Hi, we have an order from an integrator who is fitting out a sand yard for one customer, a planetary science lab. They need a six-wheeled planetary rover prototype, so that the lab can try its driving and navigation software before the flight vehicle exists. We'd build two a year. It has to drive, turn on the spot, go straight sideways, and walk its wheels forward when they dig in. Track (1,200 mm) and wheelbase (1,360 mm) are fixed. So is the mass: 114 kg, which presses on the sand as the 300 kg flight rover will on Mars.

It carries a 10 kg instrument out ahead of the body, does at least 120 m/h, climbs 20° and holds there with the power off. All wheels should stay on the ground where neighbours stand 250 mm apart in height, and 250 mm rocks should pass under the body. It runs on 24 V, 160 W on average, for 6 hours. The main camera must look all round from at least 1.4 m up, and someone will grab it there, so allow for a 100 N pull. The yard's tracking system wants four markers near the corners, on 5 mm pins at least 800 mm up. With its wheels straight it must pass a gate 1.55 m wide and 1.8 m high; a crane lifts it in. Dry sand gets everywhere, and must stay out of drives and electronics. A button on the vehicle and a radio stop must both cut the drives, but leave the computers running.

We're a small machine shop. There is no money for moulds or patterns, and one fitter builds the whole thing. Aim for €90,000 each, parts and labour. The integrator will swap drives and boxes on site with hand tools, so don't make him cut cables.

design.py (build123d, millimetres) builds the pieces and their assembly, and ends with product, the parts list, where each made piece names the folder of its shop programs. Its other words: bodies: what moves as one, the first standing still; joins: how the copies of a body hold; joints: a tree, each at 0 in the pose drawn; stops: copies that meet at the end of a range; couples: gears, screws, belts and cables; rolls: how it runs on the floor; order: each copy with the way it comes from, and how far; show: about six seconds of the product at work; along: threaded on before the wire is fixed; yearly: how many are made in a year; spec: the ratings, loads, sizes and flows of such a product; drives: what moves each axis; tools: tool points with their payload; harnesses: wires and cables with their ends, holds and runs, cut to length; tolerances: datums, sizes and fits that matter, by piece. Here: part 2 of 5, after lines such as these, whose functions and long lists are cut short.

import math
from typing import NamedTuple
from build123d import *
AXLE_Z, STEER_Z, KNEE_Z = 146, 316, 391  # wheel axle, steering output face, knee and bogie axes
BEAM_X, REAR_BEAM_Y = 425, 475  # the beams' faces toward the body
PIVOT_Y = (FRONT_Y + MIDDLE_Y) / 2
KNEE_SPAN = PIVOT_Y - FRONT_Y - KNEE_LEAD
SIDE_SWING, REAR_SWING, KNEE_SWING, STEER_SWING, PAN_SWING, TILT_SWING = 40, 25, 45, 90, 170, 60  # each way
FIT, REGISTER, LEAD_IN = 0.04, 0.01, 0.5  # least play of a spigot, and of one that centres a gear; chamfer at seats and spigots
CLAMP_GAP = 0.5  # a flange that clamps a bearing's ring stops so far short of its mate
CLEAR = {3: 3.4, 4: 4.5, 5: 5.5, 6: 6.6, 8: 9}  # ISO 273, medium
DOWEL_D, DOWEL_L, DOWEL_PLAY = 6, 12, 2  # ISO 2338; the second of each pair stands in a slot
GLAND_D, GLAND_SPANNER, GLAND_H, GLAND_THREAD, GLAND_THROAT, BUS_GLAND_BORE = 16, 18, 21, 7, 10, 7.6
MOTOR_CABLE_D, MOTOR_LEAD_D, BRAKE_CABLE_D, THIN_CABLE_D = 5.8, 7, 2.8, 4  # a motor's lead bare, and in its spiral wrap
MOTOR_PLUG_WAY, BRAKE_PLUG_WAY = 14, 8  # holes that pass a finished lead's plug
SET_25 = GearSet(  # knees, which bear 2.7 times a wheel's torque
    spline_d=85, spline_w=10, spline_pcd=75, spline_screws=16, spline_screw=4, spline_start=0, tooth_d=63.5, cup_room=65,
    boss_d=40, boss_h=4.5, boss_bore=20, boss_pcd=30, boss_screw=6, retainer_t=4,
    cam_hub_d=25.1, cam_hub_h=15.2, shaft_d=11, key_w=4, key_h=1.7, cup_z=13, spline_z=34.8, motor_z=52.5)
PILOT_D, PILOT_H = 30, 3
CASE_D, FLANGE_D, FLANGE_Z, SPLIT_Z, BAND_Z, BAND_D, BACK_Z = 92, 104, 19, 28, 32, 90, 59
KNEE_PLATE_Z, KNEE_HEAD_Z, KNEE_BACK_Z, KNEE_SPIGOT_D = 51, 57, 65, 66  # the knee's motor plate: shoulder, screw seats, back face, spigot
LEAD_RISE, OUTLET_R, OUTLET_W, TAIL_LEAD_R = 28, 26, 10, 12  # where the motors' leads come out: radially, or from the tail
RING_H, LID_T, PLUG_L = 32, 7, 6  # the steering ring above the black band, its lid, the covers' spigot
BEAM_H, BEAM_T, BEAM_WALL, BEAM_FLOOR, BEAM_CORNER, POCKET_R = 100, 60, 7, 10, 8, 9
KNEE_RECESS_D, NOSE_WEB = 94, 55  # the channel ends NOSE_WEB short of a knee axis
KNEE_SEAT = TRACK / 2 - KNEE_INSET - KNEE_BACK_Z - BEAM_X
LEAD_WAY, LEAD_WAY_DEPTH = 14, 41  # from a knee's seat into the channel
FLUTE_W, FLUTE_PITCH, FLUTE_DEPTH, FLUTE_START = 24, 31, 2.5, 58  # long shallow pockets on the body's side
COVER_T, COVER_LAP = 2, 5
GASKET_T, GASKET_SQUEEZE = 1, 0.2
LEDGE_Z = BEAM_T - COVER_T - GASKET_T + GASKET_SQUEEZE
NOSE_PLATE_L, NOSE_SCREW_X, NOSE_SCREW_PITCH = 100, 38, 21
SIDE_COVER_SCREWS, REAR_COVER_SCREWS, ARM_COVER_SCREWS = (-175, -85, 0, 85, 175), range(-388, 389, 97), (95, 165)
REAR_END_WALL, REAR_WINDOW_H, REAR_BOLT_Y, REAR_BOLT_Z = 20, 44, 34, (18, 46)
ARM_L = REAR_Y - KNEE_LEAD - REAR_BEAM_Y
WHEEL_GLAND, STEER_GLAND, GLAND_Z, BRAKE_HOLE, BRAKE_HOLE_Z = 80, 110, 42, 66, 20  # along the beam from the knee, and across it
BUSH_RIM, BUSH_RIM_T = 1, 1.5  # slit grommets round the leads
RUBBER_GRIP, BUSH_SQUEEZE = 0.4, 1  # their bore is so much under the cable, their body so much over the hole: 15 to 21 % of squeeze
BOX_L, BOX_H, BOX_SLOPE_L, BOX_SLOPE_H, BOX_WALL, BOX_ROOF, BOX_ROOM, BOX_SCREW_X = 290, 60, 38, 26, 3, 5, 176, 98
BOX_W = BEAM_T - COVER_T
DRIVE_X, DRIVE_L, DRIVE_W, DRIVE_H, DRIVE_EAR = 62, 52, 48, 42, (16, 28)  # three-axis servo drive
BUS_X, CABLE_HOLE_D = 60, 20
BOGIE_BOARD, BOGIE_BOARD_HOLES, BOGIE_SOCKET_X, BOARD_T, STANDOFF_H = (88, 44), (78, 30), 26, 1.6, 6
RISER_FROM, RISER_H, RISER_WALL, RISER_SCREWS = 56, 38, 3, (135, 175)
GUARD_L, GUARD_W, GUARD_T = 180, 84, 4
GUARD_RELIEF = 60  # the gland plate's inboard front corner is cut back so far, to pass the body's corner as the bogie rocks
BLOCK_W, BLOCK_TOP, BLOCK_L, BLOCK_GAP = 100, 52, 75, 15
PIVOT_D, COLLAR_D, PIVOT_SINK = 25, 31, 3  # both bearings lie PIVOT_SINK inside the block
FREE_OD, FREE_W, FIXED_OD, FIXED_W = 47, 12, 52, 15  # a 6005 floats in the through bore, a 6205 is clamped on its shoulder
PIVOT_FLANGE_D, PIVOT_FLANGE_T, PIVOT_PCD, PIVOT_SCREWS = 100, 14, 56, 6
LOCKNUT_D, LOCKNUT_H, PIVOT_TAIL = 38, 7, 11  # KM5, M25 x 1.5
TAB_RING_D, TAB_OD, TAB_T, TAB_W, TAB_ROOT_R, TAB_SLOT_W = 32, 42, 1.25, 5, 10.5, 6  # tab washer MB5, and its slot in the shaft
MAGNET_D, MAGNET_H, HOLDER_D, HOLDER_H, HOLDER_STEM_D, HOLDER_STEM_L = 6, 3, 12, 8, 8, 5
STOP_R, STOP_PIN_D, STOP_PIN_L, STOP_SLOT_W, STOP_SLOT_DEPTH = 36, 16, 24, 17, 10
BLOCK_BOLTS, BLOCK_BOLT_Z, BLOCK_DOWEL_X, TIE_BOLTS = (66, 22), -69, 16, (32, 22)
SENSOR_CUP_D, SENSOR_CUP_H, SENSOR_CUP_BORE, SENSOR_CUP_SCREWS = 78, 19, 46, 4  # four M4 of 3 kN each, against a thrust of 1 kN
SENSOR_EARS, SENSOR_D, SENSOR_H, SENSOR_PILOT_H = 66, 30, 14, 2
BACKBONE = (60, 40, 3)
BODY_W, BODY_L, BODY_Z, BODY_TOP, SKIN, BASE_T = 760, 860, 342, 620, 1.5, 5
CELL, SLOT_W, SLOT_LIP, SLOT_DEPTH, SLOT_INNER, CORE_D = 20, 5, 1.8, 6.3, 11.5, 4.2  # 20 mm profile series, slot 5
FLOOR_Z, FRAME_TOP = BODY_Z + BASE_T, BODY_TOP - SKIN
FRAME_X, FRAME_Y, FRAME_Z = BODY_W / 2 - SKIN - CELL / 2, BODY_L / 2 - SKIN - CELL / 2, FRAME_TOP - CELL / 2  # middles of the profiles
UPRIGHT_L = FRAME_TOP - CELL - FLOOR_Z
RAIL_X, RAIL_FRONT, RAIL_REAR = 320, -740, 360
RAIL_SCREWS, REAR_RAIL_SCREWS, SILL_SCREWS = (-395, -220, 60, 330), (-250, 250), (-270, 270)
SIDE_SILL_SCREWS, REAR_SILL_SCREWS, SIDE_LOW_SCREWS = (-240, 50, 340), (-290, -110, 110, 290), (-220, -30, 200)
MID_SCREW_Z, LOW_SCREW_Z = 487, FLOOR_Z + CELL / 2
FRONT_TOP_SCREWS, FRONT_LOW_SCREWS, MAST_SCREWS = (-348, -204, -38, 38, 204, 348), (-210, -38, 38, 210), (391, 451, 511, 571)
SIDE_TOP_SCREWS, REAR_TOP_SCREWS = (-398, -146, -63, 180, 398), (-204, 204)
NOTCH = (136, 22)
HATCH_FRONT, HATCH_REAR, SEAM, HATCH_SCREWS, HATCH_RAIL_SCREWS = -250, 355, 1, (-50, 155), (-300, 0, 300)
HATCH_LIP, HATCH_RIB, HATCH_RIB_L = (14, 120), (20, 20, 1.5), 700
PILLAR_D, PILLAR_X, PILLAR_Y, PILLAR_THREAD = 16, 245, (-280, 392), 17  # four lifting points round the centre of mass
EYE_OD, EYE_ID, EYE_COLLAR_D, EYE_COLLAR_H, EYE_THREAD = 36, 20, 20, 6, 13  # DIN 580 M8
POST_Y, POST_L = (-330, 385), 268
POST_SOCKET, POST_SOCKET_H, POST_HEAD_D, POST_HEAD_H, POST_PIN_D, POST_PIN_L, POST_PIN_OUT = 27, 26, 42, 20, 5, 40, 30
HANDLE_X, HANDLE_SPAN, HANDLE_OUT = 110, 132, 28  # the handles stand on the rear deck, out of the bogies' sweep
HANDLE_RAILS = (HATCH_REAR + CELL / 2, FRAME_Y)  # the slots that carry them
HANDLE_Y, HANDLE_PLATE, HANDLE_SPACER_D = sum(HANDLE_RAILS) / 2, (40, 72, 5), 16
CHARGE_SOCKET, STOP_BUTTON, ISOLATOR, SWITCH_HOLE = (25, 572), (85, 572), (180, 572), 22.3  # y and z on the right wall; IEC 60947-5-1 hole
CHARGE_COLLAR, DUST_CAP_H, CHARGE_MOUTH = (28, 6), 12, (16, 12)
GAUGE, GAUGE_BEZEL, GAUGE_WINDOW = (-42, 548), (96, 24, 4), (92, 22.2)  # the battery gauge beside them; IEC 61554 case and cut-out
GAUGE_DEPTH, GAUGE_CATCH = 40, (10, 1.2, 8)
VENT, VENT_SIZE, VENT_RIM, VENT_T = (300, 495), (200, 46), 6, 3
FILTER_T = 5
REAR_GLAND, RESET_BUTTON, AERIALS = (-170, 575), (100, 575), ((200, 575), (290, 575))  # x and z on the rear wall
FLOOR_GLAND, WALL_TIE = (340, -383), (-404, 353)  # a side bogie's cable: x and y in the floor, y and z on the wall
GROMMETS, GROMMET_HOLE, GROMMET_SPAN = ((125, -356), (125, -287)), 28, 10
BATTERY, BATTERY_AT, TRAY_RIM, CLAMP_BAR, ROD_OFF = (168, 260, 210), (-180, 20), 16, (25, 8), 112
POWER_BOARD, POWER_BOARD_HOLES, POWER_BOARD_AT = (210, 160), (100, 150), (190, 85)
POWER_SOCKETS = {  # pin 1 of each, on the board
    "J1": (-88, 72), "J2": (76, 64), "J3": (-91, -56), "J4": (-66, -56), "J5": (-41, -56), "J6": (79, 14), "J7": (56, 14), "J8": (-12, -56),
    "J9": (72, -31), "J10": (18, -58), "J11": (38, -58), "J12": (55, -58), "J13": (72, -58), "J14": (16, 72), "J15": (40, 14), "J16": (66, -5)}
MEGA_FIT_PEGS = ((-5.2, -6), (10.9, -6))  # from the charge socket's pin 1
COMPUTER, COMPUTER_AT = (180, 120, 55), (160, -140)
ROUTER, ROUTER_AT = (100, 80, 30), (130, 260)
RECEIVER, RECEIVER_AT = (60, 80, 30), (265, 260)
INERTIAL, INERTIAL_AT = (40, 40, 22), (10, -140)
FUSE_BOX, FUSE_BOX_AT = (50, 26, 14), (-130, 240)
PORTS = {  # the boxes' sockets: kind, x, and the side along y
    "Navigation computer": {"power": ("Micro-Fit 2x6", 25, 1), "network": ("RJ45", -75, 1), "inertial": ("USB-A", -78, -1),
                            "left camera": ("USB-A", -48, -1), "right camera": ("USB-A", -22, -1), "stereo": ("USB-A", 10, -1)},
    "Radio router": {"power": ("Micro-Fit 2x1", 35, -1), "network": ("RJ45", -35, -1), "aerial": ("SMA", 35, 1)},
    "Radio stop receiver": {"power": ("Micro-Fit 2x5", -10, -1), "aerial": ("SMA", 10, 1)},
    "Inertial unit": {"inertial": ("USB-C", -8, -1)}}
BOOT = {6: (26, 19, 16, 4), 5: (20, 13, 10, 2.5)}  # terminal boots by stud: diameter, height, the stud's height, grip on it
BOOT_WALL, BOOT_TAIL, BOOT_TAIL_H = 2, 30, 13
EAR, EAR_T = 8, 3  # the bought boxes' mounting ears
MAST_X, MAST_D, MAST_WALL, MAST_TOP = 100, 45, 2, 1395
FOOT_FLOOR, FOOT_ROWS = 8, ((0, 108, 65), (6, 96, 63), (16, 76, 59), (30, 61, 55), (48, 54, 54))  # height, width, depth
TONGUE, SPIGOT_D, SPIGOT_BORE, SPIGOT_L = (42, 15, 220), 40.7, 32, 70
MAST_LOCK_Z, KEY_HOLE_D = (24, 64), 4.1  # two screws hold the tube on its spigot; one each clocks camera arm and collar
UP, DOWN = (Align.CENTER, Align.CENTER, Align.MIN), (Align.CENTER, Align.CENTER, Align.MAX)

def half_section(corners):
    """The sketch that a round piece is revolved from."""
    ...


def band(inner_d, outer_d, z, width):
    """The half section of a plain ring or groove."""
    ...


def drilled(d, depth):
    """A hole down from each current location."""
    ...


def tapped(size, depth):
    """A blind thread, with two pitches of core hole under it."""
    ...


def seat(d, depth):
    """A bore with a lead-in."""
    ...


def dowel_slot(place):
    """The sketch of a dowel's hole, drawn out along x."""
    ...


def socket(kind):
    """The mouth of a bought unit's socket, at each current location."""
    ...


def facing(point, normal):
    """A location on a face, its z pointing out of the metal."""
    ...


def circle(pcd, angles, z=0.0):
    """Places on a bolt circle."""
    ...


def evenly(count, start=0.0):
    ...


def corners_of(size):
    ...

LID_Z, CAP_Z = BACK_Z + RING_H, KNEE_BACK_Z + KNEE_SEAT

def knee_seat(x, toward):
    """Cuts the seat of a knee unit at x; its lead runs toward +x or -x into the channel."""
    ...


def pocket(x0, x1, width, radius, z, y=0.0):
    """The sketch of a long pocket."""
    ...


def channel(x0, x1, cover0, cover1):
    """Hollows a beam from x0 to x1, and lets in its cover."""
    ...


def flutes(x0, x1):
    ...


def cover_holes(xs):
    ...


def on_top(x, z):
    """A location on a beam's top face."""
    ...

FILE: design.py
def beam_middle():
    """What all three beams have at the pivot: the shaft's seat, and the holes for drives, board and box."""
    with Locations(facing((0, 0, 0), (0, 0, -1))):
        seat(PILOT_D, BEAM_FLOOR)
    with Locations(*circle(PIVOT_PCD, evenly(PIVOT_SCREWS), BEAM_FLOOR)):
        drilled(CLEAR[6], BEAM_FLOOR)
    with Locations(*[(x, y, BEAM_FLOOR) for x, y in corners_of((2 * (DRIVE_X + DRIVE_EAR[0]), 2 * DRIVE_EAR[1]))]):
        tapped(3, 4.5)
    with Locations(*[on_top(x, BOX_W / 2 + z) for x, z in corners_of(BOGIE_BOARD_HOLES)]):
        drilled(3, BEAM_WALL)
    with Locations(on_top(-BOX_SCREW_X, BOX_W / 2), on_top(BOX_SCREW_X, BOX_W / 2)):
        drilled(4, BEAM_WALL)
    with Locations(on_top(-BUS_X, BOX_W / 2), on_top(BUS_X, BOX_W / 2)):
        drilled(CABLE_HOLE_D, BEAM_WALL)


NOSE_HOLES = [(i * NOSE_SCREW_X, j * NOSE_SCREW_PITCH) for i in (-1, 1) for j in (-1, 0, 1)]


def make_side_beam():
    inner = KNEE_SPAN - NOSE_WEB
    with BuildPart() as beam:
        with BuildSketch() as outline:
            Rectangle(2 * KNEE_SPAN + BEAM_H, BEAM_H)
            fillet(outline.vertices().group_by(Axis.Y)[0], BEAM_H / 2)
            fillet(outline.vertices().group_by(Axis.Y)[-1], BEAM_CORNER)
        extrude(amount=BEAM_T)
        channel(-inner, inner, -inner - COVER_LAP, inner + COVER_LAP)
        beam_middle()
        for k in (-1, 1):
            knee_seat(k * KNEE_SPAN, -k)
            flutes(k * FLUTE_START, k * (inner + COVER_LAP))
            with Locations(on_top(k * (KNEE_SPAN - WHEEL_GLAND), GLAND_Z), on_top(k * (KNEE_SPAN - STEER_GLAND), GLAND_Z)):
                drilled(GLAND_D, BEAM_WALL)
            with Locations(on_top(k * (KNEE_SPAN - BRAKE_HOLE), BRAKE_HOLE_Z)):
                drilled(BRAKE_PLUG_WAY, BEAM_WALL + 1)
            with Locations(*[on_top(k * KNEE_SPAN + x, BEAM_T / 2 + z) for x, z in NOSE_HOLES]):
                tapped(3, 6)
        with Locations(*[(x, y, LEDGE_Z) for x, y in cover_holes(SIDE_COVER_SCREWS)]):
            tapped(3, 7)
    return beam.part


def make_nose_plate():
    """It lies on the side beam's top, over a knee."""
    with BuildPart() as plate:
        extrude(pocket(-NOSE_PLATE_L / 2, NOSE_PLATE_L / 2, BEAM_T, 2, 0), COVER_T)
        with Locations(*NOSE_HOLES):
            Hole(CLEAR[3] / 2)
    return plate.part


REAR_BOLTS = [(k * REAR_BOLT_Y, z) for k in (-1, 1) for z in REAR_BOLT_Z]
REAR_DOWELS = [(k * REAR_BOLT_Y, sum(REAR_BOLT_Z) / 2) for k in (-1, 1)]


def make_rear_beam():
    with BuildPart() as beam:
        Box(2 * BEAM_X, BEAM_H, BEAM_T, align=UP)
        channel(REAR_END_WALL - BEAM_X, BEAM_X - REAR_END_WALL, -BEAM_X, BEAM_X)
        with Locations((0, 0, BEAM_FLOOR)):  # the leg cables pass through the end walls
            Box(2 * BEAM_X, REAR_WINDOW_H, BEAM_T, align=UP, mode=Mode.SUBTRACT)
        beam_middle()
        for k in (-1, 1):
            flutes(k * FLUTE_START, k * (BEAM_X - REAR_END_WALL))
            with Locations(*[facing((k * BEAM_X, y, z), (k, 0, 0)) for y, z in REAR_BOLTS]):
                tapped(6, 12)
            with Locations(*[facing((k * BEAM_X, y, z), (k, 0, 0)) for y, z in REAR_DOWELS]):
                drilled(DOWEL_D, DOWEL_L / 2 + 2)
        with Locations(*[(x, y, LEDGE_Z) for x, y in cover_holes(REAR_COVER_SCREWS)]):
            tapped(3, 7)
    return beam.part


def make_left_rear_arm():
    """The knee lies at the origin, and x runs forward to the rear beam."""
    with BuildPart() as arm:
        with BuildSketch() as outline:
            with Locations((ARM_L, 0)):
                Rectangle(ARM_L + BEAM_H / 2, BEAM_H, align=(Align.MAX, Align.CENTER))
            fillet(outline.vertices().sort_by_distance((-BEAM_H, -BEAM_H, 0))[0], BEAM_H / 2)
            fillet(outline.vertices().sort_by_distance((-BEAM_H, BEAM_H, 0))[0], BEAM_CORNER)
        extrude(amount=BEAM_T)
        channel(NOSE_WEB, ARM_L - BEAM_WALL, NOSE_WEB - COVER_LAP, ARM_L)
        knee_seat(0, 1)
        extrude(pocket(ARM_L - BOX_W + COVER_LAP, ARM_L - BEAM_FLOOR, REAR_WINDOW_H, POCKET_R, 0), BEAM_FLOOR, mode=Mode.SUBTRACT)
        with Locations(*[(ARM_L - z, y, BEAM_FLOOR) for y, z in REAR_BOLTS]):
            drilled(CLEAR[6], BEAM_FLOOR)
        lower, upper = (Pos(ARM_L - z, y, BEAM_FLOOR) for y, z in REAR_DOWELS)
        with Locations(lower):
            drilled(DOWEL_D, BEAM_FLOOR)
        extrude(dowel_slot(upper * Rot(0, 0, 90)), -BEAM_FLOOR, mode=Mode.SUBTRACT)
        with Locations(on_top(WHEEL_GLAND, GLAND_Z), on_top(STEER_GLAND, GLAND_Z)):
            drilled(CABLE_HOLE_D, BEAM_WALL)
        with Locations(on_top(BRAKE_HOLE, BRAKE_HOLE_Z)):
            drilled(CLEAR[8], BEAM_WALL + 1)
        with Locations(*[on_top(x, BOX_W / 2) for x in RISER_SCREWS]):
            drilled(4, BEAM_WALL)
        with Locations(*[(x, y, LEDGE_Z) for x, y in cover_holes(ARM_COVER_SCREWS)]):
            tapped(3, 7)
    return arm.part


def make_right_rear_arm():
    left = make_left_rear_arm()
    with BuildPart() as arm:
        mirror(left, about=Plane.YZ)
    return arm.part


KNEE_LEAD_Z = SET_25.motor_z + LEAD_RISE


def make_lead_plug():
    """Bedded in peelable silicone, it shuts the way of the knee motor's lead against sand. The knee lies at the origin."""
    inner, step, floor, play = KNEE_SPIGOT_D / 2 + 1, CASE_D / 2 + 1, BEAM_T - LEAD_WAY_DEPTH, 0.4
    with BuildPart() as plug:
        with BuildSketch(Plane.XZ):
            Polygon((inner, floor), (NOSE_WEB, floor), (NOSE_WEB, LEDGE_Z - play), (step, LEDGE_Z - play), (step, KNEE_SEAT - play), (inner, KNEE_SEAT - play), align=None)
        extrude(amount=(LEAD_WAY - play) / 2, both=True)
        with BuildSketch(Plane.YZ), Locations((0, floor)):
            SlotCenterToCenter(2 * (CAP_Z - KNEE_LEAD_Z - floor), CLEAR[6], rotation=90)
        extrude(amount=NOSE_WEB, both=True, mode=Mode.SUBTRACT)
    return plug.part


def make_lead_bush(cable, hole, length, barbed=False):
    """It is slit, and opens round a lead that has its plug on; its hole squeezes it shut on the jacket. A barb springs out behind the wall."""
    bore, body, rim = (cable - RUBBER_GRIP) / 2, (hole + BUSH_SQUEEZE) / 2, hole / 2 + BUSH_RIM
    nose = [(bore, -length - BUSH_RIM_T), (hole / 2 - LEAD_IN, -length - BUSH_RIM_T), (rim, -length), (body, -length)] if barbed else [(bore, -length), (body, -length, BUSH_SQUEEZE)]
    with BuildPart() as bush:
        revolve(half_section([*nose, (body, 0), (rim, 0), (rim, BUSH_RIM_T, LEAD_IN), (bore, BUSH_RIM_T)]), Axis.Z)
    return bush.part


SIDE_COVER_END = KNEE_SPAN - NOSE_WEB + COVER_LAP
SIDE_COVER, REAR_COVER = (-SIDE_COVER_END, SIDE_COVER_END, SIDE_COVER_SCREWS), (-BEAM_X, BEAM_X, REAR_COVER_SCREWS)
ARM_COVER = (NOSE_WEB - COVER_LAP, ARM_L, ARM_COVER_SCREWS)


def beam_cover(x0, x1, screws, thickness=COVER_T, seam=SEAM):
    with BuildPart() as cover:
        with Locations(((x0 + x1) / 2, 0)):
            Box(x1 - x0 - seam, BEAM_H, thickness, align=UP)
        with Locations(*cover_holes(screws)):
            Hole(CLEAR[3] / 2)
    return cover.part


def make_side_beam_cover():
    return beam_cover(*SIDE_COVER)


def make_rear_beam_cover():
    return beam_cover(*REAR_COVER)


def make_arm_cover():
    return beam_cover(*ARM_COVER)


def cover_gasket(cover):
    """It lines the cover, and runs on to shut the seams at its ends."""
    return beam_cover(*cover, GASKET_T, seam=0)


def make_side_beam_gasket():
    return cover_gasket(SIDE_COVER)


def make_rear_beam_gasket():
    return cover_gasket(REAR_COVER)


def make_arm_gasket():
    return cover_gasket(ARM_COVER)


def make_bogie_box():
    """It stands on the beam's top, over the pivot, and covers the bogie board."""
    half = BOX_L / 2
    with BuildPart() as box:
        with BuildSketch(Plane.XZ):
            Polygon((-half, 0), (half, 0), (half, BOX_H - BOX_SLOPE_H), (half - BOX_SLOPE_L, BOX_H), (BOX_SLOPE_L - half, BOX_H), (-half, BOX_H - BOX_SLOPE_H), align=None)
        extrude(amount=BOX_W / 2, both=True)
        extrude(pocket(-BOX_ROOM / 2, BOX_ROOM / 2, BOX_W - 2 * BOX_WALL, POCKET_R, 0), BOX_H - BOX_ROOF, mode=Mode.SUBTRACT)
        for k in (-1, 1):
            extrude(pocket(k * (half - BOX_SLOPE_L), k * (half - BOX_WALL), BOX_W - 2 * BOX_WALL, POCKET_R, 0), BOX_H - BOX_SLOPE_H - 2, mode=Mode.SUBTRACT)
        with Locations((-BOX_SCREW_X, 0, BOX_H), (BOX_SCREW_X, 0, BOX_H)):
            drilled(CLEAR[4], BOX_H)
            drilled(8, 12)
        with Locations((0, 0, BOX_H)):
            drilled(16, BOX_ROOF)
    return box.part


def make_rear_riser():
    """It lifts the rear leg's glands, so that the cables can turn into the rear beam."""
    with BuildPart() as riser:
        extrude(pocket(RISER_FROM, ARM_L, BOX_W, 5, 0), RISER_H)
        extrude(pocket(RISER_FROM + RISER_WALL, ARM_L - RISER_WALL, BOX_W - 2 * RISER_WALL, 2, 0), RISER_H, mode=Mode.SUBTRACT)
        with Locations(*[(x, 0) for x in RISER_SCREWS]):
            Box(RISER_WALL, BOX_W, RISER_H, align=UP)
            Cylinder(6, RISER_H, align=UP)
            Hole(CLEAR[4] / 2 + 0.15)
    return riser.part


def make_gland_plate():
    """y runs outboard from the middle of the riser; the other side's plate is turned over."""
    front, inboard, outboard = RISER_FROM + GUARD_L, -BOX_W / 2, GUARD_W - BOX_W / 2
    with BuildPart() as plate:
        with BuildSketch() as outline:
            Polygon((RISER_FROM, inboard), (ARM_L, inboard), (front, inboard + GUARD_RELIEF), (front, outboard), (RISER_FROM, outboard), align=None)
            fillet(outline.vertices(), 5)
        extrude(amount=GUARD_T)
        with Locations(*[(x, 0) for x in RISER_SCREWS]):
            Hole(CLEAR[4] / 2)
        with Locations((BRAKE_HOLE, BRAKE_HOLE_Z - BOX_W / 2)):
            Hole(BRAKE_PLUG_WAY / 2)
        with Locations((WHEEL_GLAND, GLAND_Z - BOX_W / 2), (STEER_GLAND, GLAND_Z - BOX_W / 2)):
            Hole(GLAND_D / 2)
    return plate.part


DRIVE_SOCKETS = {  # the motors' are on the outer end, the bus's on both sides
    **{name: (kind, Plane((DRIVE_L / 2, y, z), (0, 1, 0), (1, 0, 0)).location) for name, kind, y, z in (
        (1, "push-pull 12", 13, 31), (-1, "push-pull 12", -13, 31), ("knee", "push-pull 12", 0, 18), ("brake", "JST PH 2", 16, 8))},
    **{("bus", k): ("Micro-Fit 2x3", Plane((BUS_X - DRIVE_X, k * DRIVE_W / 2, BOX_W / 2 - BEAM_FLOOR), (1, 0, 0), (0, k, 0)).location) for k in (-1, 1)}}


def make_servo_drive():
    with BuildPart() as drive:
        Box(DRIVE_L, DRIVE_W, DRIVE_H, align=UP)
        Box(DRIVE_L, 2 * DRIVE_EAR[1] + 10, 2.5, align=UP)  # heat spreader
        with Locations((DRIVE_EAR[0], -DRIVE_EAR[1]), DRIVE_EAR):
            Hole(CLEAR[3] / 2)
        with Locations((0, 0, DRIVE_H)), GridLocations(0, 8, 1, 5):
            Box(DRIVE_L, 4, 3, align=DOWN, mode=Mode.SUBTRACT)
        for kind, mouth in DRIVE_SOCKETS.values():
            with Locations(mouth):
                socket(kind)
    return drive.part


def make_bogie_board():
    with BuildPart() as board:
        Box(*BOGIE_BOARD, BOARD_T, align=UP)
        with Locations(*corners_of(BOGIE_BOARD_HOLES)):
            Hole(3.2 / 2)
    return board.part


# ================================================================ Bogie pivots
BLOCK_BACK, BLOCK_FOOT = -BLOCK_GAP - BLOCK_L, FLOOR_Z - KNEE_Z
FIXED_BEARING_Z, FREE_BEARING_Z = BLOCK_BACK + PIVOT_SINK, -BLOCK_GAP - PIVOT_SINK - FREE_W
SENSOR_CUP_ANGLES, SENSOR_ANGLES = evenly(SENSOR_CUP_SCREWS, 45), evenly(2)


def pivot_block(swing):
    reach = swing - math.degrees((STOP_SLOT_W - STOP_PIN_D) / 2 / STOP_R)
    with BuildPart() as block:
        with BuildSketch(Plane.XY.offset(BLOCK_BACK)) as outline:
            with Locations((0, BLOCK_FOOT)):
                Rectangle(BLOCK_W, BLOCK_TOP - BLOCK_FOOT, align=(Align.CENTER, Align.MIN))
            chamfer(outline.vertices().group_by(Axis.Y)[-1], 12)
        extrude(amount=BLOCK_L)
        with Locations(facing((0, 0, BLOCK_BACK), (0, 0, -1))):  # the sensor cup clamps this bearing on its shoulder
            seat(FIXED_OD, PIVOT_SINK + FIXED_W)
        with Locations((0, 0, -BLOCK_GAP)):
            seat(FREE_OD, BLOCK_L)
        with BuildSketch(Plane.XY.offset(-BLOCK_GAP)):  # the stop pin runs in this slot
            with BuildLine(mode=Mode.PRIVATE):
                track = CenterArc((0, 0), STOP_R, 90 - reach, 2 * reach)
            SlotArc(track, STOP_SLOT_W)
        extrude(amount=STOP_SLOT_DEPTH, dir=(0, 0, -1), mode=Mode.SUBTRACT)
        with Locations(*[facing((x, BLOCK_FOOT, BLOCK_BOLT_Z + z), (0, -1, 0)) for x, z in corners_of(BLOCK_BOLTS)]):
            tapped(8, 17)
        with Locations(facing((-BLOCK_DOWEL_X, BLOCK_FOOT, BLOCK_BOLT_Z), (0, -1, 0))):
            drilled(DOWEL_D, DOWEL_L - BASE_T + 2)
        extrude(dowel_slot(Pos(BLOCK_DOWEL_X, BLOCK_FOOT, BLOCK_BOLT_Z) * Rot(-90, 0, 0)), DOWEL_L - BASE_T + 2, mode=Mode.SUBTRACT)
        with Locations(*[facing((x, BLOCK_TOP, BLOCK_BOLT_Z + z), (0, 1, 0)) for x, z in corners_of(TIE_BOLTS)]):
            tapped(6, 15)
        with Locations(*[p * Rot(180, 0, 0) for p in circle(SENSOR_EARS, SENSOR_CUP_ANGLES, BLOCK_BACK)]):
            tapped(4, 12)
    return block.part


def make_side_pivot_block():
    return pivot_block(SIDE_SWING)


def make_rear_pivot_block():
    return pivot_block(REAR_SWING)


PIVOT_END, TAB_SLOT_R = FIXED_BEARING_Z - PIVOT_TAIL, TAB_ROOT_R + 1.2
PIVOT_SHAFT_SECTION = [
    (0, PIVOT_END), (PIVOT_D / 2, PIVOT_END, 1), (PIVOT_D / 2, -BLOCK_GAP - PIVOT_SINK), (COLLAR_D / 2, -BLOCK_GAP - PIVOT_SINK), (COLLAR_D / 2, -PIVOT_FLANGE_T, 2),
    (PIVOT_FLANGE_D / 2, -PIVOT_FLANGE_T, LEAD_IN), (PIVOT_FLANGE_D / 2, 0, LEAD_IN), ((PILOT_D - FIT) / 2, 0), ((PILOT_D - FIT) / 2, PILOT_H, LEAD_IN), (0, PILOT_H)]


def make_pivot_shaft():
    with BuildPart() as shaft:
        revolve(half_section(PIVOT_SHAFT_SECTION), Axis.Z)
        with PolarLocations(PIVOT_PCD / 2, PIVOT_SCREWS):
            drilled(6, PIVOT_FLANGE_T)
        with Locations((0, STOP_R)):
            drilled(STOP_PIN_D, PIVOT_FLANGE_T)
        with Locations(facing((0, 0, PIVOT_END), (0, 0, -1))):
            drilled(HOLDER_STEM_D, HOLDER_STEM_L + 1)
        with BuildSketch(Plane.XY.offset(PIVOT_END)):  # slot for the washer's tongue
            SlotCenterPoint((PIVOT_D / 2, 0), (TAB_SLOT_R, 0), TAB_SLOT_W)
        extrude(amount=PIVOT_TAIL + 1, mode=Mode.SUBTRACT)
    return shaft.part


SPACER_Z = FIXED_BEARING_Z + FIXED_W
PIVOT_SPACER_SECTION = band(PIVOT_D + 0.2, COLLAR_D, SPACER_Z, FREE_BEARING_Z - SPACER_Z)  # between the inner rings
MAGNET_HOLDER_SECTION = [  # it keeps the magnet 5 from the steel; z = 0 lies on the shaft's end
    (0, -HOLDER_STEM_L), ((HOLDER_STEM_D - FIT) / 2, -HOLDER_STEM_L, LEAD_IN), ((HOLDER_STEM_D - FIT) / 2, 0), (HOLDER_D / 2, 0), (HOLDER_D / 2, HOLDER_H, LEAD_IN),
    (MAGNET_D / 2 + 0.05, HOLDER_H), (MAGNET_D / 2 + 0.05, HOLDER_H - MAGNET_H), (0, HOLDER_H - MAGNET_H)]


def make_pivot_spacer():
    with BuildPart() as spacer:
        revolve(half_section(PIVOT_SPACER_SECTION), Axis.Z)
    return spacer.part


def make_magnet_holder():
    with BuildPart() as holder:
        revolve(half_section(MAGNET_HOLDER_SECTION), Axis.Z)
    return holder.part


def make_tab_washer():
    """One tab is bent into a slot of the locknut."""
    with BuildPart() as washer:  # the other tabs are drawn flat
        with BuildSketch():
            Circle(TAB_RING_D / 2)
            with PolarLocations(TAB_OD / 2, 12, 360 / 13, 360 * 12 / 13):
                Rectangle(6, 4, align=(Align.MAX, Align.CENTER))
            Circle(TAB_OD / 2, mode=Mode.INTERSECT)
            Circle(PIVOT_D / 2 + 0.1, mode=Mode.SUBTRACT)
            with Locations((TAB_ROOT_R, 0)):
                Rectangle(LOCKNUT_D / 2 - 0.5 - TAB_ROOT_R, TAB_W - 0.2, align=(Align.MIN, Align.CENTER))
        extrude(amount=-TAB_T)
        with Locations((LOCKNUT_D / 2 - 0.5 - TAB_T / 2, 0)):
            Box(TAB_T, TAB_W - 0.2, 4.5, align=DOWN)
    return washer.part


def make_pivot_inner_ring(width):
    with BuildPart() as ring:
        revolve(half_section([(PIVOT_D / 2, 0, LEAD_IN), (16, 0), (16, width), (PIVOT_D / 2, width, LEAD_IN)]), Axis.Z)
    return ring.part


def make_pivot_outer_ring(d, width):
    with BuildPart() as ring:  # balls and seals are drawn as part of it
        revolve(half_section([(16.02, 0), (d / 2, 0, 0.3), (d / 2, width, 0.3), (16.02, width)]), Axis.Z)
        for z in (0, width - 0.5):  # the seals lie below the faces
            revolve(half_section(band(COLLAR_D, d - 7, z, 0.5)), Axis.Z, mode=Mode.SUBTRACT)
    return ring.part


def make_pivot_locknut():
    with BuildPart() as nut:
        revolve(half_section([(PIVOT_D / 2, -LOCKNUT_H), (LOCKNUT_D / 2, -LOCKNUT_H), (LOCKNUT_D / 2, -2), (COLLAR_D / 2, 0), (PIVOT_D / 2, 0)]), Axis.Z)
        with PolarLocations(LOCKNUT_D / 2, 4):
            Box(4, 5, LOCKNUT_H, align=DOWN, mode=Mode.SUBTRACT)
    return nut.part


SENSOR_CUP_SECTION = [
    (SENSOR_CUP_BORE / 2, -PIVOT_SINK - CLAMP_GAP), ((FIXED_OD - FIT) / 2, -PIVOT_SINK - CLAMP_GAP, 0.3), ((FIXED_OD - FIT) / 2, 0),
    (SENSOR_CUP_D / 2, 0, LEAD_IN), (SENSOR_CUP_D / 2, SENSOR_CUP_H, LEAD_IN), (SENSOR_CUP_BORE / 2, SENSOR_CUP_H, LEAD_IN)]


def make_sensor_cup():
    """Its own screws clamp the locating bearing, metal on metal; the sensor is screwed to its top, and carries no load."""
    with BuildPart() as cup:
        revolve(half_section(SENSOR_CUP_SECTION), Axis.Z)
        with Locations(*circle(SENSOR_EARS, SENSOR_CUP_ANGLES, SENSOR_CUP_H)):
            drilled(CLEAR[4], SENSOR_CUP_H)
        with Locations(*circle(SENSOR_EARS, SENSOR_ANGLES, SENSOR_CUP_H)):
            tapped(4, 8)
    return cup.part


def make_pivot_sensor():
    with BuildPart() as sensor:
        with BuildSketch():
            Circle(FIXED_OD / 2)
            SlotCenterToCenter(SENSOR_EARS, 12)
        extrude(amount=EAR_T)
        Cylinder(SENSOR_D / 2, SENSOR_H, align=UP)
        Cylinder(SENSOR_CUP_BORE / 2 - FIT, SENSOR_PILOT_H, align=DOWN)
        with GridLocations(SENSOR_EARS, 0, 2, 1):
            Hole(CLEAR[4] / 2)
    return sensor.part


TIE_X, TIE_Y = BEAM_X + BLOCK_BOLT_Z, REAR_BEAM_Y + BLOCK_BOLT_Z - PIVOT_Y  # from the backbone's crossing to the blocks' screws
CROSS_TUBE, SPINE_TUBE = (-TIE_X - 21, TIE_X + 21), (BACKBONE[0] / 2, TIE_Y + 21)


def backbone_tube(ends, seats):
    """A box section along x that ties the tops of the pivot blocks together."""
    width, height, wall = BACKBONE
    with BuildPart() as tube:
        with BuildSketch(Plane.YZ.offset(ends[0])):
            Rectangle(width, height)
            Rectangle(width - 2 * wall, height - 2 * wall, mode=Mode.SUBTRACT)
        extrude(amount=ends[1] - ends[0])
        with Locations(*[(x + along, across, height / 2) for x in seats for across, along in corners_of(TIE_BOLTS)]):
            drilled(CLEAR[6] + 0.4, height)
            drilled(12, wall)  # the way in for screw and driver
    return tube.part


def make_cross_tube():
    return backbone_tube(CROSS_TUBE, (-TIE_X, TIE_X))


def make_spine_tube():
    return backbone_tube(SPINE_TUBE, (TIE_Y,))


# ================================================================ Frame: profiles run along z, their cells lie side by side along x
def cores(cells):
    return [CELL * (k - (cells - 1) / 2) for k in range(cells)]


def slotted_section(cells):
    lip, floor, web = CELL / 2 - SLOT_LIP, CELL / 2 - SLOT_DEPTH, 1.15
    half = [(SLOT_W / 2, CELL / 2), (SLOT_W / 2, lip), (SLOT_INNER / 2, lip), (SLOT_INNER / 2, SLOT_INNER / 2 + web), (floor - web, floor)]
    slots = [Location((x, 0), turn) for x in cores(cells) for turn in (0, 180)] + [Location((cores(cells)[0], 0), 90), Location((cores(cells)[-1], 0), -90)]
    with BuildSketch() as section:
        RectangleRounded(CELL * cells, CELL, 1.5)
        with Locations(*slots):
            Polygon(*half[::-1], *[(-x, y) for x, y in half], align=None, mode=Mode.SUBTRACT)
        with Locations(*[(x, 0) for x in cores(cells)]):
            Circle(CORE_D / 2, mode=Mode.SUBTRACT)
        if cells == 2:
            void = [(2.6, -lip), (2.6, -6.25), (SLOT_DEPTH, web - floor), (SLOT_DEPTH, floor - web), (2.6, 6.25), (2.6, lip)]
            Polygon(*void, *[(-x, y) for x, y in void[::-1]], align=None, mode=Mode.SUBTRACT)
    return section.sketch


END_THREAD = 16  # M5 in the cores


def profile(cells, length, tapped_ends=(), holes=(), sunk_holes=(), cross_holes=()):
    """A cut length. holes and sunk_holes (x, z) cross it from +y, cross_holes (z) along x; a sunk screw's head bears on the slot's floor."""
    with BuildPart() as bar:
        extrude(slotted_section(cells), length)
        for z in tapped_ends:
            with Locations(*[facing((x, 0, z), (0, 0, 1 if z else -1)) for x in cores(cells)]):
                drilled(5, END_THREAD)
        for x, z in (*holes, *sunk_holes):
            with Locations(facing((x, CELL / 2, z), (0, 1, 0))):
                drilled(CLEAR[5], CELL)
                if (x, z) in sunk_holes:
                    drilled(10, SLOT_DEPTH)
        for z in cross_holes:
            with Locations(*[facing((k * CELL / 2, 0, z), (k, 0, 0)) for k in (-1, 1)]):
                drilled(CLEAR[5], CELL)
                drilled(10, SLOT_DEPTH)
    return bar.part


RAIL_L, SPAN_X, SPAN_Y = RAIL_REAR - RAIL_FRONT, 2 * FRAME_X - CELL, 2 * FRAME_Y - CELL
MAST_HOLES = [(0, SPAN_X / 2 + MAST_X + x) for x in cores(2)]
HATCH_RAIL_CORES = [y + x for y in (HATCH_FRONT, HATCH_REAR) for x in cores(2)]
SIDE_SILL_FROM, REAR_SILL_FROM = PIVOT_Y + (BLOCK_W + SEAM) / 2, (BLOCK_W + SEAM) / 2  # from a pivot block to a rear upright
SIDE_SILL_L, REAR_SILL_L = (SPAN_Y - SEAM) / 2 - SIDE_SILL_FROM, (SPAN_X - SEAM) / 2 - REAR_SILL_FROM


def make_side_rail():
    return profile(2, RAIL_L, holes=[(CELL / 2, CELL / 2)])


def make_rear_rail():
    return profile(2, SPAN_X + 2 * CELL)


def make_front_bar():
    return profile(1, 2 * RAIL_X - CELL, (0, 2 * RAIL_X - CELL))


def make_corner_upright():
    return profile(1, UPRIGHT_L, (0, UPRIGHT_L))


def make_mast_upright():
    return profile(2, UPRIGHT_L - CELL, (0, UPRIGHT_L - CELL))


def make_front_sill():
    return profile(1, SPAN_X, holes=MAST_HOLES)


def make_front_top_rail():
    return profile(1, SPAN_X, (0, SPAN_X), MAST_HOLES)


def make_rear_top_rail():
    return profile(1, SPAN_X, (0, SPAN_X))


def make_side_top_rail():
    return profile(1, SPAN_Y, (0, SPAN_Y), sunk_holes=[(0, SPAN_Y / 2 + y) for y in POST_Y], cross_holes=[SPAN_Y / 2 + y for y in HATCH_RAIL_CORES])


def make_hatch_rail():
    return profile(2, SPAN_X, (0, SPAN_X))


def make_side_sill():
    return profile(1, SIDE_SILL_L)


def make_rear_sill():
    return profile(1, REAR_SILL_L)


def make_lifting_pillar():
    """It takes a lifting eye's pull down to the base plate."""
    with BuildPart() as pillar:
        Cylinder(PILLAR_D / 2, FRAME_TOP - FLOOR_Z, align=UP)
        with Locations(Rot(180, 0, 0), (0, 0, FRAME_TOP - FLOOR_Z)):
            tapped(8, PILLAR_THREAD)
    return pillar.part

def make_eye_bolt():
    wire = (EYE_OD - EYE_ID) / 2
    with BuildPart() as bolt:
        revolve(half_section([(0, -EYE_THREAD), (4, -EYE_THREAD, 0.7), (4, 0), (EYE_COLLAR_D / 2, 0), (EYE_COLLAR_D / 2, EYE_COLLAR_H / 2), (2, EYE_COLLAR_H), (0, EYE_COLLAR_H)]), Axis.Z)
        with Locations(Pos(0, 0, EYE_OD / 2 + 0.5) * Rot(90, 0, 0)):
            Torus((EYE_OD - wire) / 2, wire / 2)
    return bolt.part


def make_post():
    return profile(1, POST_L, (0,))


POST_CAP_SCREW = facing((POST_SOCKET / 2, 0, -POST_SOCKET_H / 2), (1, 0, 0))


def make_post_cap():
    """z = 0 lies on the post's end."""
    with BuildPart() as cap:
        Cylinder(POST_HEAD_D / 2, POST_HEAD_H, align=UP)
        fillet(cap.edges().filter_by(GeomType.CIRCLE), 3)
        with BuildSketch():
            RectangleRounded(POST_SOCKET, POST_SOCKET, 5)
            RectangleRounded(CELL + 0.3, CELL + 0.3, 1, mode=Mode.SUBTRACT)
        extrude(amount=-POST_SOCKET_H)
        with Locations((0, 0, POST_HEAD_H)):
            drilled(POST_PIN_D + 0.2, POST_PIN_L - POST_PIN_OUT)
        with Locations(POST_CAP_SCREW):
            drilled(CLEAR[4], POST_SOCKET / 2)
    return cap.part


CUBE_WALL = 2.2


def make_corner_cube():
    """Its three screws go out through -x, -y and -z."""
    with BuildPart() as cube:
        Box(CELL, CELL, CELL)
        with Locations(*[facing(Vector(way) * CELL / 2, way) for way in ((1, 0, 0), (0, 1, 0), (0, 0, 1))]):
            drilled(10, CELL - CUBE_WALL)
            drilled(CLEAR[5], CELL)
    return cube.part


def make_slot_nut():
    """Its shoulders lie on z = 0, and the slot runs along x."""
    half = [(2.7, -3.7), (4, -2.4), (4, 0), (2.4, 0), (2.4, 0.8)]
    with BuildPart() as nut:
        with BuildSketch(Plane.YZ.offset(-4)):
            Polygon(*half, *[(-y, z) for y, z in half[::-1]], align=None)
        extrude(amount=11.5, dir=(1, 0, 0))
        with Locations((5.9, 0, SLOT_LIP - SLOT_DEPTH + 1)):
            Sphere(1)  # the sprung ball keeps it where it was set
        Hole(4 / 2)
    return nut.part


# ================================================================ Body: plates and walls lie flat on z = 0
PIVOTS = {
    "right bogie": Plane((BEAM_X, PIVOT_Y, KNEE_Z), (0, 1, 0), (1, 0, 0)).location,
    "left bogie": Plane((-BEAM_X, PIVOT_Y, KNEE_Z), (0, -1, 0), (-1, 0, 0)).location,
    "rear bogie": Plane((0, REAR_BEAM_Y, KNEE_Z), (-1, 0, 0), (0, 1, 0)).location}
BOXES = {"Navigation computer": (COMPUTER, COMPUTER_AT), "Radio router": (ROUTER, ROUTER_AT), "Radio stop receiver": (RECEIVER, RECEIVER_AT),
         "Inertial unit": (INERTIAL, INERTIAL_AT), "Main fuse": (FUSE_BOX, FUSE_BOX_AT)}
POWER_BOARD_POSTS = [(i * POWER_BOARD_HOLES[0], j * POWER_BOARD_HOLES[1] / 2) for i in (-1, 0, 1) for j in (-1, 0, 1)]
TRAY_HOLES = corners_of((BATTERY[0] - 2 * TRAY_RIM, BATTERY[1] + TRAY_RIM + 1))
RAIL_HOLES = [(k * RAIL_X, y) for k in (-1, 1) for y in RAIL_SCREWS] + [(x, RAIL_REAR + CELL / 2) for x in REAR_RAIL_SCREWS]
UPRIGHTS = corners_of((2 * FRAME_X, 2 * FRAME_Y))
SILL_HOLES = [(x, -FRAME_Y) for x in SILL_SCREWS] + [(k * FRAME_X, y) for k in (-1, 1) for y in SIDE_SILL_SCREWS] + [(x, FRAME_Y) for x in REAR_SILL_SCREWS]
PILLARS = [(k * PILLAR_X, y) for y in PILLAR_Y for k in (-1, 1)]


def ears(size, at=(0, 0)):
    return [(at[0] + k * (size[0] / 2 + EAR), at[1]) for k in (-1, 1)]


def shifted(points, at):
    return [(at[0] + x, at[1] + y) for x, y in points]


def under_blocks(points):
    """Points (x, z) of the pivot blocks' feet, as they lie on the base plate."""
    return [tuple((pivot * Pos(x, 0, BLOCK_BOLT_Z + z)).position)[:2] for pivot in PIVOTS.values() for x, z in points]


def make_base_plate():
    holes = {
        CLEAR[8]: under_blocks(corners_of(BLOCK_BOLTS)) + PILLARS,
        CLEAR[5]: UPRIGHTS + [(MAST_X + x, -FRAME_Y) for x in cores(2)],
        CLEAR[4]: RAIL_HOLES + SILL_HOLES,
        DOWEL_D: under_blocks([(-BLOCK_DOWEL_X, 0), (BLOCK_DOWEL_X, 0)]),
        3: shifted(POWER_BOARD_POSTS, POWER_BOARD_AT),
        4: shifted(TRAY_HOLES, BATTERY_AT) + [p for box in BOXES.values() for p in ears(*box)],
        5: shifted([(-ROD_OFF, 0), (ROD_OFF, 0)], BATTERY_AT),
        GLAND_D: [(k * FLOOR_GLAND[0], FLOOR_GLAND[1]) for k in (-1, 1)]}
    with BuildPart() as plate:
        Box(BODY_W - 2 * SKIN - SEAM, BODY_L - 2 * SKIN - SEAM, BASE_T, align=UP)
        for d, points in holes.items():
            with Locations(*points):
                Hole(d / 2)
    return plate.part


WALL_H, WALL_MID = FRAME_TOP - BODY_Z - SEAM / 2, (FRAME_TOP + BODY_Z - SEAM / 2) / 2  # a wall's y is the height above the ground
FRONT_WALL_SCREWS = ([(x, FRAME_Z) for x in FRONT_TOP_SCREWS] + [(x, LOW_SCREW_Z) for x in (-FRAME_X, *FRONT_LOW_SCREWS)]
                     + [(k * FRAME_X, MID_SCREW_Z) for k in (-1, 1)] + [(MAST_X + x, z) for x in cores(2) for z in MAST_SCREWS])
SIDE_WALL_SCREWS = [(y, FRAME_Z) for y in SIDE_TOP_SCREWS] + [(y, LOW_SCREW_Z) for y in SIDE_LOW_SCREWS] + [(k * FRAME_Y, z) for k in (-1, 1) for z in (LOW_SCREW_Z, MID_SCREW_Z)]
REAR_WALL_SCREWS = [(x, FRAME_Z) for x in REAR_TOP_SCREWS] + [(x, LOW_SCREW_Z) for x in REAR_SILL_SCREWS] + [(k * FRAME_X, z) for k in (-1, 1) for z in (LOW_SCREW_Z, MID_SCREW_Z)]
HANDLES = [(k * HANDLE_X, HANDLE_Y) for k in (-1, 1)]
HANDLE_HOLES = [(x + k * HANDLE_SPAN / 2, y) for x, y in HANDLES for k in (-1, 1)]
BLOCK_WINDOW = (BLOCK_W + 2, 2 * (KNEE_Z + BLOCK_TOP - BODY_Z + 1))  # the seam round the block is filled with peelable silicone
VENT_WINDOW = (VENT_SIZE[0] - 2 * VENT_RIM, VENT_SIZE[1] - 2 * VENT_RIM)
VENT_BACK = (VENT_WINDOW[0] - 0.6, VENT_WINDOW[1] - 0.6)


def panel(size, middle, screws, holes=(), windows=()):
    """A flat sheet with screw holes, other holes (place, d) and windows (place, size)."""
    with BuildPart() as sheet:
        with BuildSketch():
            with Locations(middle):
                RectangleRounded(*size, 1)
            for place, d in [*((p, CLEAR[4]) for p in screws), *holes]:
                with Locations(place):
                    Circle(d / 2, mode=Mode.SUBTRACT)
            for place, window in windows:
                with Locations(place):
                    RectangleRounded(*window, 1, mode=Mode.SUBTRACT)
        extrude(amount=SKIN)
    return sheet.part


def make_front_wall():
    return panel((BODY_W, WALL_H), (0, WALL_MID), FRONT_WALL_SCREWS, windows=[((BODY_W / 2, BODY_Z), (2 * NOTCH[0], 2 * NOTCH[1]))])


def side_wall(holes=(), windows=()):
    return panel((BODY_L - 2 * SKIN - SEAM, WALL_H), (0, WALL_MID), SIDE_WALL_SCREWS, holes, [((PIVOT_Y, BODY_Z), BLOCK_WINDOW), (VENT, VENT_WINDOW), *windows])


def make_right_wall():
    return side_wall([(p, SWITCH_HOLE) for p in (CHARGE_SOCKET, STOP_BUTTON, ISOLATOR)], [(GAUGE, GAUGE_WINDOW)])


def make_left_wall():
    return side_wall()


def make_rear_wall():
    return panel((BODY_W, WALL_H), (0, WALL_MID), REAR_WALL_SCREWS,
                 [(REAR_GLAND, 16.3), (RESET_BUTTON, SWITCH_HOLE), *((p, 16.3) for p in AERIALS)], [((0, BODY_Z), BLOCK_WINDOW)])


DECK_SCREWS = {k: [(x, k * FRAME_Y) for x in REAR_TOP_SCREWS] + [(x, seam + k * CELL / 2) for x in HATCH_RAIL_SCREWS] for k, seam in ((-1, HATCH_FRONT), (1, HATCH_REAR))}
HATCH_HOLES = [(k * FRAME_X, y) for k in (-1, 1) for y in HATCH_SCREWS] + [(x, y) for x in HATCH_RAIL_SCREWS for y in (HATCH_FRONT + CELL / 2, HATCH_REAR - CELL / 2)]
HATCH_MID = (HATCH_FRONT + HATCH_REAR) / 2
TONGUE_Y = CELL / 2 + TONGUE[1] / 2


def make_front_deck():
    holes = [((k * FRAME_X, POST_Y[0]), CLEAR[5]) for k in (-1, 1)] + [((MAST_X + x, -FRAME_Y), CLEAR[5]) for x in cores(2)] + [(p, GROMMET_HOLE) for p in GROMMETS]
    holes += [(p, CLEAR[8]) for p in PILLARS[:2]]
    return panel((BODY_W, HATCH_FRONT + BODY_L / 2), (0, (HATCH_FRONT - BODY_L / 2) / 2), DECK_SCREWS[-1], holes, [((MAST_X, TONGUE_Y - FRAME_Y), (TONGUE[0] + 2, TONGUE[1] + 2))])


def make_rear_deck():
    holes = [((k * FRAME_X, POST_Y[1]), CLEAR[5]) for k in (-1, 1)] + [(p, CLEAR[8]) for p in PILLARS[2:]] + [(p, CLEAR[6]) for p in HANDLE_HOLES]
    return panel((BODY_W, BODY_L / 2 - HATCH_REAR), (0, (HATCH_REAR + BODY_L / 2) / 2), DECK_SCREWS[1], holes)


def make_hatch():
    with BuildPart() as hatch:
        with BuildSketch():
            with Locations((0, HATCH_MID)):
                RectangleRounded(BODY_W, HATCH_REAR - HATCH_FRONT - 2 * SEAM, 1)
            with Locations((-BODY_W / 2, HATCH_SCREWS[1])):  # a lip to lift it by
                RectangleRounded(2 * HATCH_LIP[0], HATCH_LIP[1], 10)
            with Locations(*HATCH_HOLES):
                Circle(CLEAR[4] / 2, mode=Mode.SUBTRACT)
        extrude(amount=SKIN)
    return hatch.part


def make_hatch_rib():
    """A box section along x, bonded under the hatch's middle."""
    width, height, wall = HATCH_RIB
    with BuildPart() as rib:
        with BuildSketch(Plane.YZ):
            Rectangle(width, height)
            Rectangle(width - 2 * wall, height - 2 * wall, mode=Mode.SUBTRACT)
        extrude(amount=HATCH_RIB_L / 2, both=True)
    return rib.part


def make_vent_grille():
    """z = 0 lies on the wall's outside; its rim is bonded there, and its back enters the window."""
    with BuildPart() as grille:
        with BuildSketch():
            RectangleRounded(*VENT_SIZE, 3)
        extrude(amount=VENT_T)
        with BuildSketch():
            RectangleRounded(*VENT_BACK, 2)
        extrude(amount=-VENT_T)
        with GridLocations(60, 6, 3, 5):
            Box(56, 2, 2 * VENT_T, mode=Mode.SUBTRACT)
    return grille.part


def make_vent_filter():
    """Open-cell foam behind the grille."""
    with BuildPart() as mat:
        with BuildSketch():
            RectangleRounded(*VENT_BACK, 2)
        extrude(amount=FILTER_T)
    return mat.part


def make_handle():
    half = HANDLE_SPAN / 2
    with BuildPart() as handle:
        with BuildSketch(Plane.XZ) as bow:
            outer, inner = [(half + 12, 0), (half + 6, HANDLE_OUT)], [(half - 12, 0), (half - 18, HANDLE_OUT - 7)]
            Polygon(*outer, *[(-x, z) for x, z in outer[::-1]], *[(-x, z) for x, z in inner], *inner[::-1], align=None)
            fillet(bow.vertices().filter_by_position(Axis.Y, 1, HANDLE_OUT + 1), 7)
        extrude(amount=12, both=True)
        with Locations((-half, 0, 12), (half, 0, 12)):
            drilled(6, 12)
    return handle.part


HANDLE_PLATE_HOLES = [(0, y - HANDLE_Y) for y in HANDLE_RAILS]


def make_handle_plate():
    """It spans the two rails under each foot of a handle, so that the frame takes the load."""
    with BuildPart() as plate:
        with BuildSketch():
            RectangleRounded(*HANDLE_PLATE[:2], 5)
        extrude(amount=HANDLE_PLATE[2])
        with Locations(*HANDLE_PLATE_HOLES):
            Hole(CLEAR[4] / 2)
        Hole(CLEAR[6] / 2)
    return plate.part


def panel_body(collar_d, collar_h, thread, depth):
    """The half section of a part that a ring nut holds in a panel; z = 0 lies on the panel's outside."""
    return [(0, -depth), (thread / 2 - 1, -depth), (thread / 2 - 1, -12), (thread / 2, -12), (thread / 2, 0), (collar_d / 2, 0), (collar_d / 2, collar_h, 1), (0, collar_h)]


SWITCH_DEPTH, AERIAL_DEPTH = 45, 16


def make_stop_button_body():
    with BuildPart() as button:
        revolve(half_section(panel_body(29.5, 11, 22, SWITCH_DEPTH)), Axis.Z)
    return button.part


def make_stop_button_head():
    with BuildPart() as head:
        revolve(half_section([(0, 11), (9, 11), (9, 20), (20, 20, 1), (20, 39), (0, 39)]), Axis.Z)
        fillet(head.edges().group_by(Axis.Z)[-1], 9)
    return head.part


def make_reset_button():
    with BuildPart() as button:
        revolve(half_section(panel_body(29.5, 11, 22, SWITCH_DEPTH)), Axis.Z)
        revolve(half_section(band(22, 24, 9, 2)), Axis.Z, mode=Mode.SUBTRACT)
    return button.part


def make_isolator():
    with BuildPart() as switch:
        revolve(half_section(panel_body(44, 8, 22, SWITCH_DEPTH)), Axis.Z)
        with BuildSketch(Plane.XY.offset(8)):
            SlotOverall(40, 10)
        extrude(amount=14)
    return switch.part


def make_charge_socket():
    with BuildPart() as socket:
        revolve(half_section(panel_body(*CHARGE_COLLAR, 22, SWITCH_DEPTH / 2)), Axis.Z)
        with Locations((0, 0, CHARGE_COLLAR[1])):
            drilled(*CHARGE_MOUTH)
    return socket.part


def make_dust_cap():
    """It plugs the charge socket's mouth; z = 0 lies on the collar."""
    plug, rim = (CHARGE_MOUTH[0] + RUBBER_GRIP) / 2, CHARGE_COLLAR[0] / 2
    with BuildPart() as cap:
        revolve(half_section([(0, -PLUG_L), (plug, -PLUG_L, 1), (plug, 0), (rim, 0), (rim, DUST_CAP_H, 2), (0, DUST_CAP_H)]), Axis.Z)
    return cap.part


GAUGE_SOCKET = Plane((0, 0, -GAUGE_DEPTH), (1, 0, 0), (0, 0, -1)).location


def make_battery_gauge():
    """z = 0 lies on the wall's outside; a sprung catch at each end snaps in behind the wall."""
    length, height = GAUGE_WINDOW[0] - 0.4, GAUGE_WINDOW[1] - 0.4
    width, reach, ramp = GAUGE_CATCH
    with BuildPart() as gauge:
        with BuildSketch():
            RectangleRounded(*GAUGE_BEZEL[:2], 1.5)
        extrude(amount=GAUGE_BEZEL[2])
        with Locations((0, 0, GAUGE_BEZEL[2])):  # the display lies back in its frame
            Box(length - 6, height - 6, 1, align=DOWN, mode=Mode.SUBTRACT)
        with BuildSketch():
            RectangleRounded(length, height, 1.5)
        extrude(amount=-GAUGE_DEPTH)
        with BuildSketch(Plane.XZ):
            Polygon((length / 2, -SKIN), (length / 2, -SKIN - ramp), (length / 2 + reach, -SKIN), align=None)
            mirror(about=Plane.YZ)
        extrude(amount=width / 2, both=True)
        with Locations(GAUGE_SOCKET):
            socket("Micro-Fit 2x1")
    return gauge.part


def make_aerial():
    with BuildPart() as aerial:
        revolve(half_section(panel_body(46, 15, 16, AERIAL_DEPTH)), Axis.Z)
    return aerial.part


def make_grommet():
    """It is split, and closes round two cables."""
    with BuildPart() as grommet:
        revolve(half_section([(0, -2), (GROMMET_HOLE / 2 + 2, -2, 1), (GROMMET_HOLE / 2 + 2, SKIN + 2, 1), (0, SKIN + 2)]), Axis.Z)
        revolve(half_section(band(GROMMET_HOLE, GROMMET_HOLE + 6, 0, SKIN)), Axis.Z, mode=Mode.SUBTRACT)
        with GridLocations(GROMMET_SPAN, 0, 2, 1):
            Hole(THIN_CABLE_D / 2)
    return grommet.part


TERMINALS, TERMINAL_H = ((45, 100), (-45, 100)), 4  # the battery's plus and minus


def make_battery():
    with BuildPart() as battery:
        Box(*BATTERY, align=UP)
        fillet(battery.edges().filter_by(Axis.Z), 6)
        with Locations(*[(x, y, BATTERY[2]) for x, y in TERMINALS]):
            Cylinder(9, TERMINAL_H, align=UP)
            Cylinder(3, TERMINAL_H + 12, align=UP)
    return battery.part


def make_terminal_boot(stud):
    """It grips the stud's end, and covers nut and lug; z = 0 lies on the case, and the wire leaves along x."""
    d, height, stud_h, grip = BOOT[stud]
    with BuildPart() as boot:
        Cylinder(d / 2, height, align=UP)
        Box(BOOT_TAIL, d - 2 * BOOT_WALL, BOOT_TAIL_H, align=(Align.MIN, Align.CENTER, Align.MIN))
        Cylinder(d / 2 - BOOT_WALL, stud_h - grip, align=UP, mode=Mode.SUBTRACT)
        Box(BOOT_TAIL, d - 4 * BOOT_WALL, min(stud_h - grip, BOOT_TAIL_H - BOOT_WALL), align=(Align.MIN, Align.CENTER, Align.MIN), mode=Mode.SUBTRACT)
        Cylinder(stud / 2 - 0.2, stud_h, align=UP, mode=Mode.SUBTRACT)
    return boot.part


def make_battery_tray():
    with BuildPart() as tray:
        with BuildSketch():
            RectangleRounded(BATTERY[0] + 2 * TRAY_RIM, BATTERY[1] + 2 * TRAY_RIM, 10)
            RectangleRounded(BATTERY[0] + 1, BATTERY[1] + 1, 5, mode=Mode.SUBTRACT)
        extrude(amount=BASE_T)
        with Locations(*TRAY_HOLES):
            Hole(5 / 2)
    return tray.part


def make_battery_clamp():
    with BuildPart() as bar:
        Box(2 * ROD_OFF + CLAMP_BAR[0], *CLAMP_BAR)
        with GridLocations(2 * ROD_OFF, 0, 2, 1):
            Hole(CLEAR[5] / 2)
    return bar.part


def port_mouth(name, port):
    size, (_, x, side) = BOXES[name][0], PORTS[name][port]
    return Plane((x, side * size[1] / 2, size[2] / 2), (1, 0, 0), (0, side, 0)).location


def make_equipment_box(name, fins=0, studs=0):
    """A bought box with a mounting ear at each end."""
    size = BOXES[name][0]
    with BuildPart() as box:
        Box(*size, align=UP)
        fillet(box.edges().filter_by(Axis.Z), 3)
        Box(size[0] + 4 * EAR, size[1] - 8, EAR_T, align=UP)
        with Locations(*ears(size)):
            Hole(CLEAR[4] / 2)
        if fins:
            with Locations((0, 0, size[2])), GridLocations(size[0] / (fins + 1), 0, fins, 1):
                Box(8, size[1], 8, align=DOWN, mode=Mode.SUBTRACT)
        if studs:
            with Locations((0, 0, size[2])), GridLocations(studs, 0, 2, 1):
                Cylinder(5 / 2, 10, align=UP)
        for port, (kind, *_) in PORTS.get(name, {}).items():
            with Locations(port_mouth(name, port)):
                socket(kind)
    return box.part


def make_power_board():
    with BuildPart() as board:
        Box(*POWER_BOARD, BOARD_T, align=UP)
        with Locations(*POWER_BOARD_POSTS):
            Hole(3.2 / 2)
        with Locations(*shifted(MEGA_FIT_PEGS, POWER_SOCKETS["J2"])):
            Hole(3 / 2)
    return board.part


# ================================================================ Mast: round its own axis
MAST_FOOT_Z = BODY_TOP + FOOT_FLOOR
TONGUE_SCREW_Z = 10 - TONGUE[2]


SPIGOT_SOLE, SPIGOT_SOLE_Y = (TONGUE[0], TONGUE[0] / 2 + CELL / 2 + TONGUE[1]), (CELL / 2 + TONGUE[1] - TONGUE[0] / 2) / 2


def behind(d, heights):
    """Places on the back of a round piece of the mast."""
    return [facing((0, d / 2, z), (0, 1, 0)) for z in heights]


def make_mast_spigot():
    """The mast's tube slides over it, and is screwed to it from behind; its tongue takes the bending down to the mast upright."""
    with BuildPart() as spigot:
        Cylinder(SPIGOT_D / 2, FOOT_FLOOR + SPIGOT_L, align=UP)
        chamfer(spigot.edges().sort_by(Axis.Z)[-1], 0.3)
        with Locations((0, SPIGOT_SOLE_Y)):
            Box(*SPIGOT_SOLE, FOOT_FLOOR, align=UP)
        with Locations((0, TONGUE_Y)):
            Box(*TONGUE, align=DOWN)
        with Locations((0, 0, FOOT_FLOOR + SPIGOT_L)):
            drilled(SPIGOT_BORE, SPIGOT_L)
        with Locations(*[(x, 0, FOOT_FLOOR) for x in cores(2)]):
            drilled(CLEAR[5], FOOT_FLOOR)
        with Locations(*[facing((x, CELL / 2 + TONGUE[1], TONGUE_SCREW_Z), (0, 1, 0)) for x in cores(2)]):
            drilled(CLEAR[4], TONGUE[1])
        with Locations(*behind(SPIGOT_D, MAST_LOCK_Z)):
            drilled(5, SPIGOT_D / 4)
    return spigot.part


def make_mast_foot():
    """A fairing over the spigot's sole."""
    with BuildPart() as foot:
        for z, width, depth in FOOT_ROWS:
            with BuildSketch(Plane.XY.offset(z)):
                Ellipse(width / 2, depth / 2)
        loft()
        with Locations((0, 0, FOOT_ROWS[-1][0])):
            seat(MAST_D + 0.3, FOOT_ROWS[-1][0])
        with Locations((0, SPIGOT_SOLE_Y)):
            Box(SPIGOT_SOLE[0] + 0.6, SPIGOT_SOLE[1] + 0.6, FOOT_FLOOR + 0.1, align=UP, mode=Mode.SUBTRACT)
        with Locations(*behind(2 * MAST_D, MAST_LOCK_Z[:1])):
            drilled(11, MAST_D)
    return foot.part
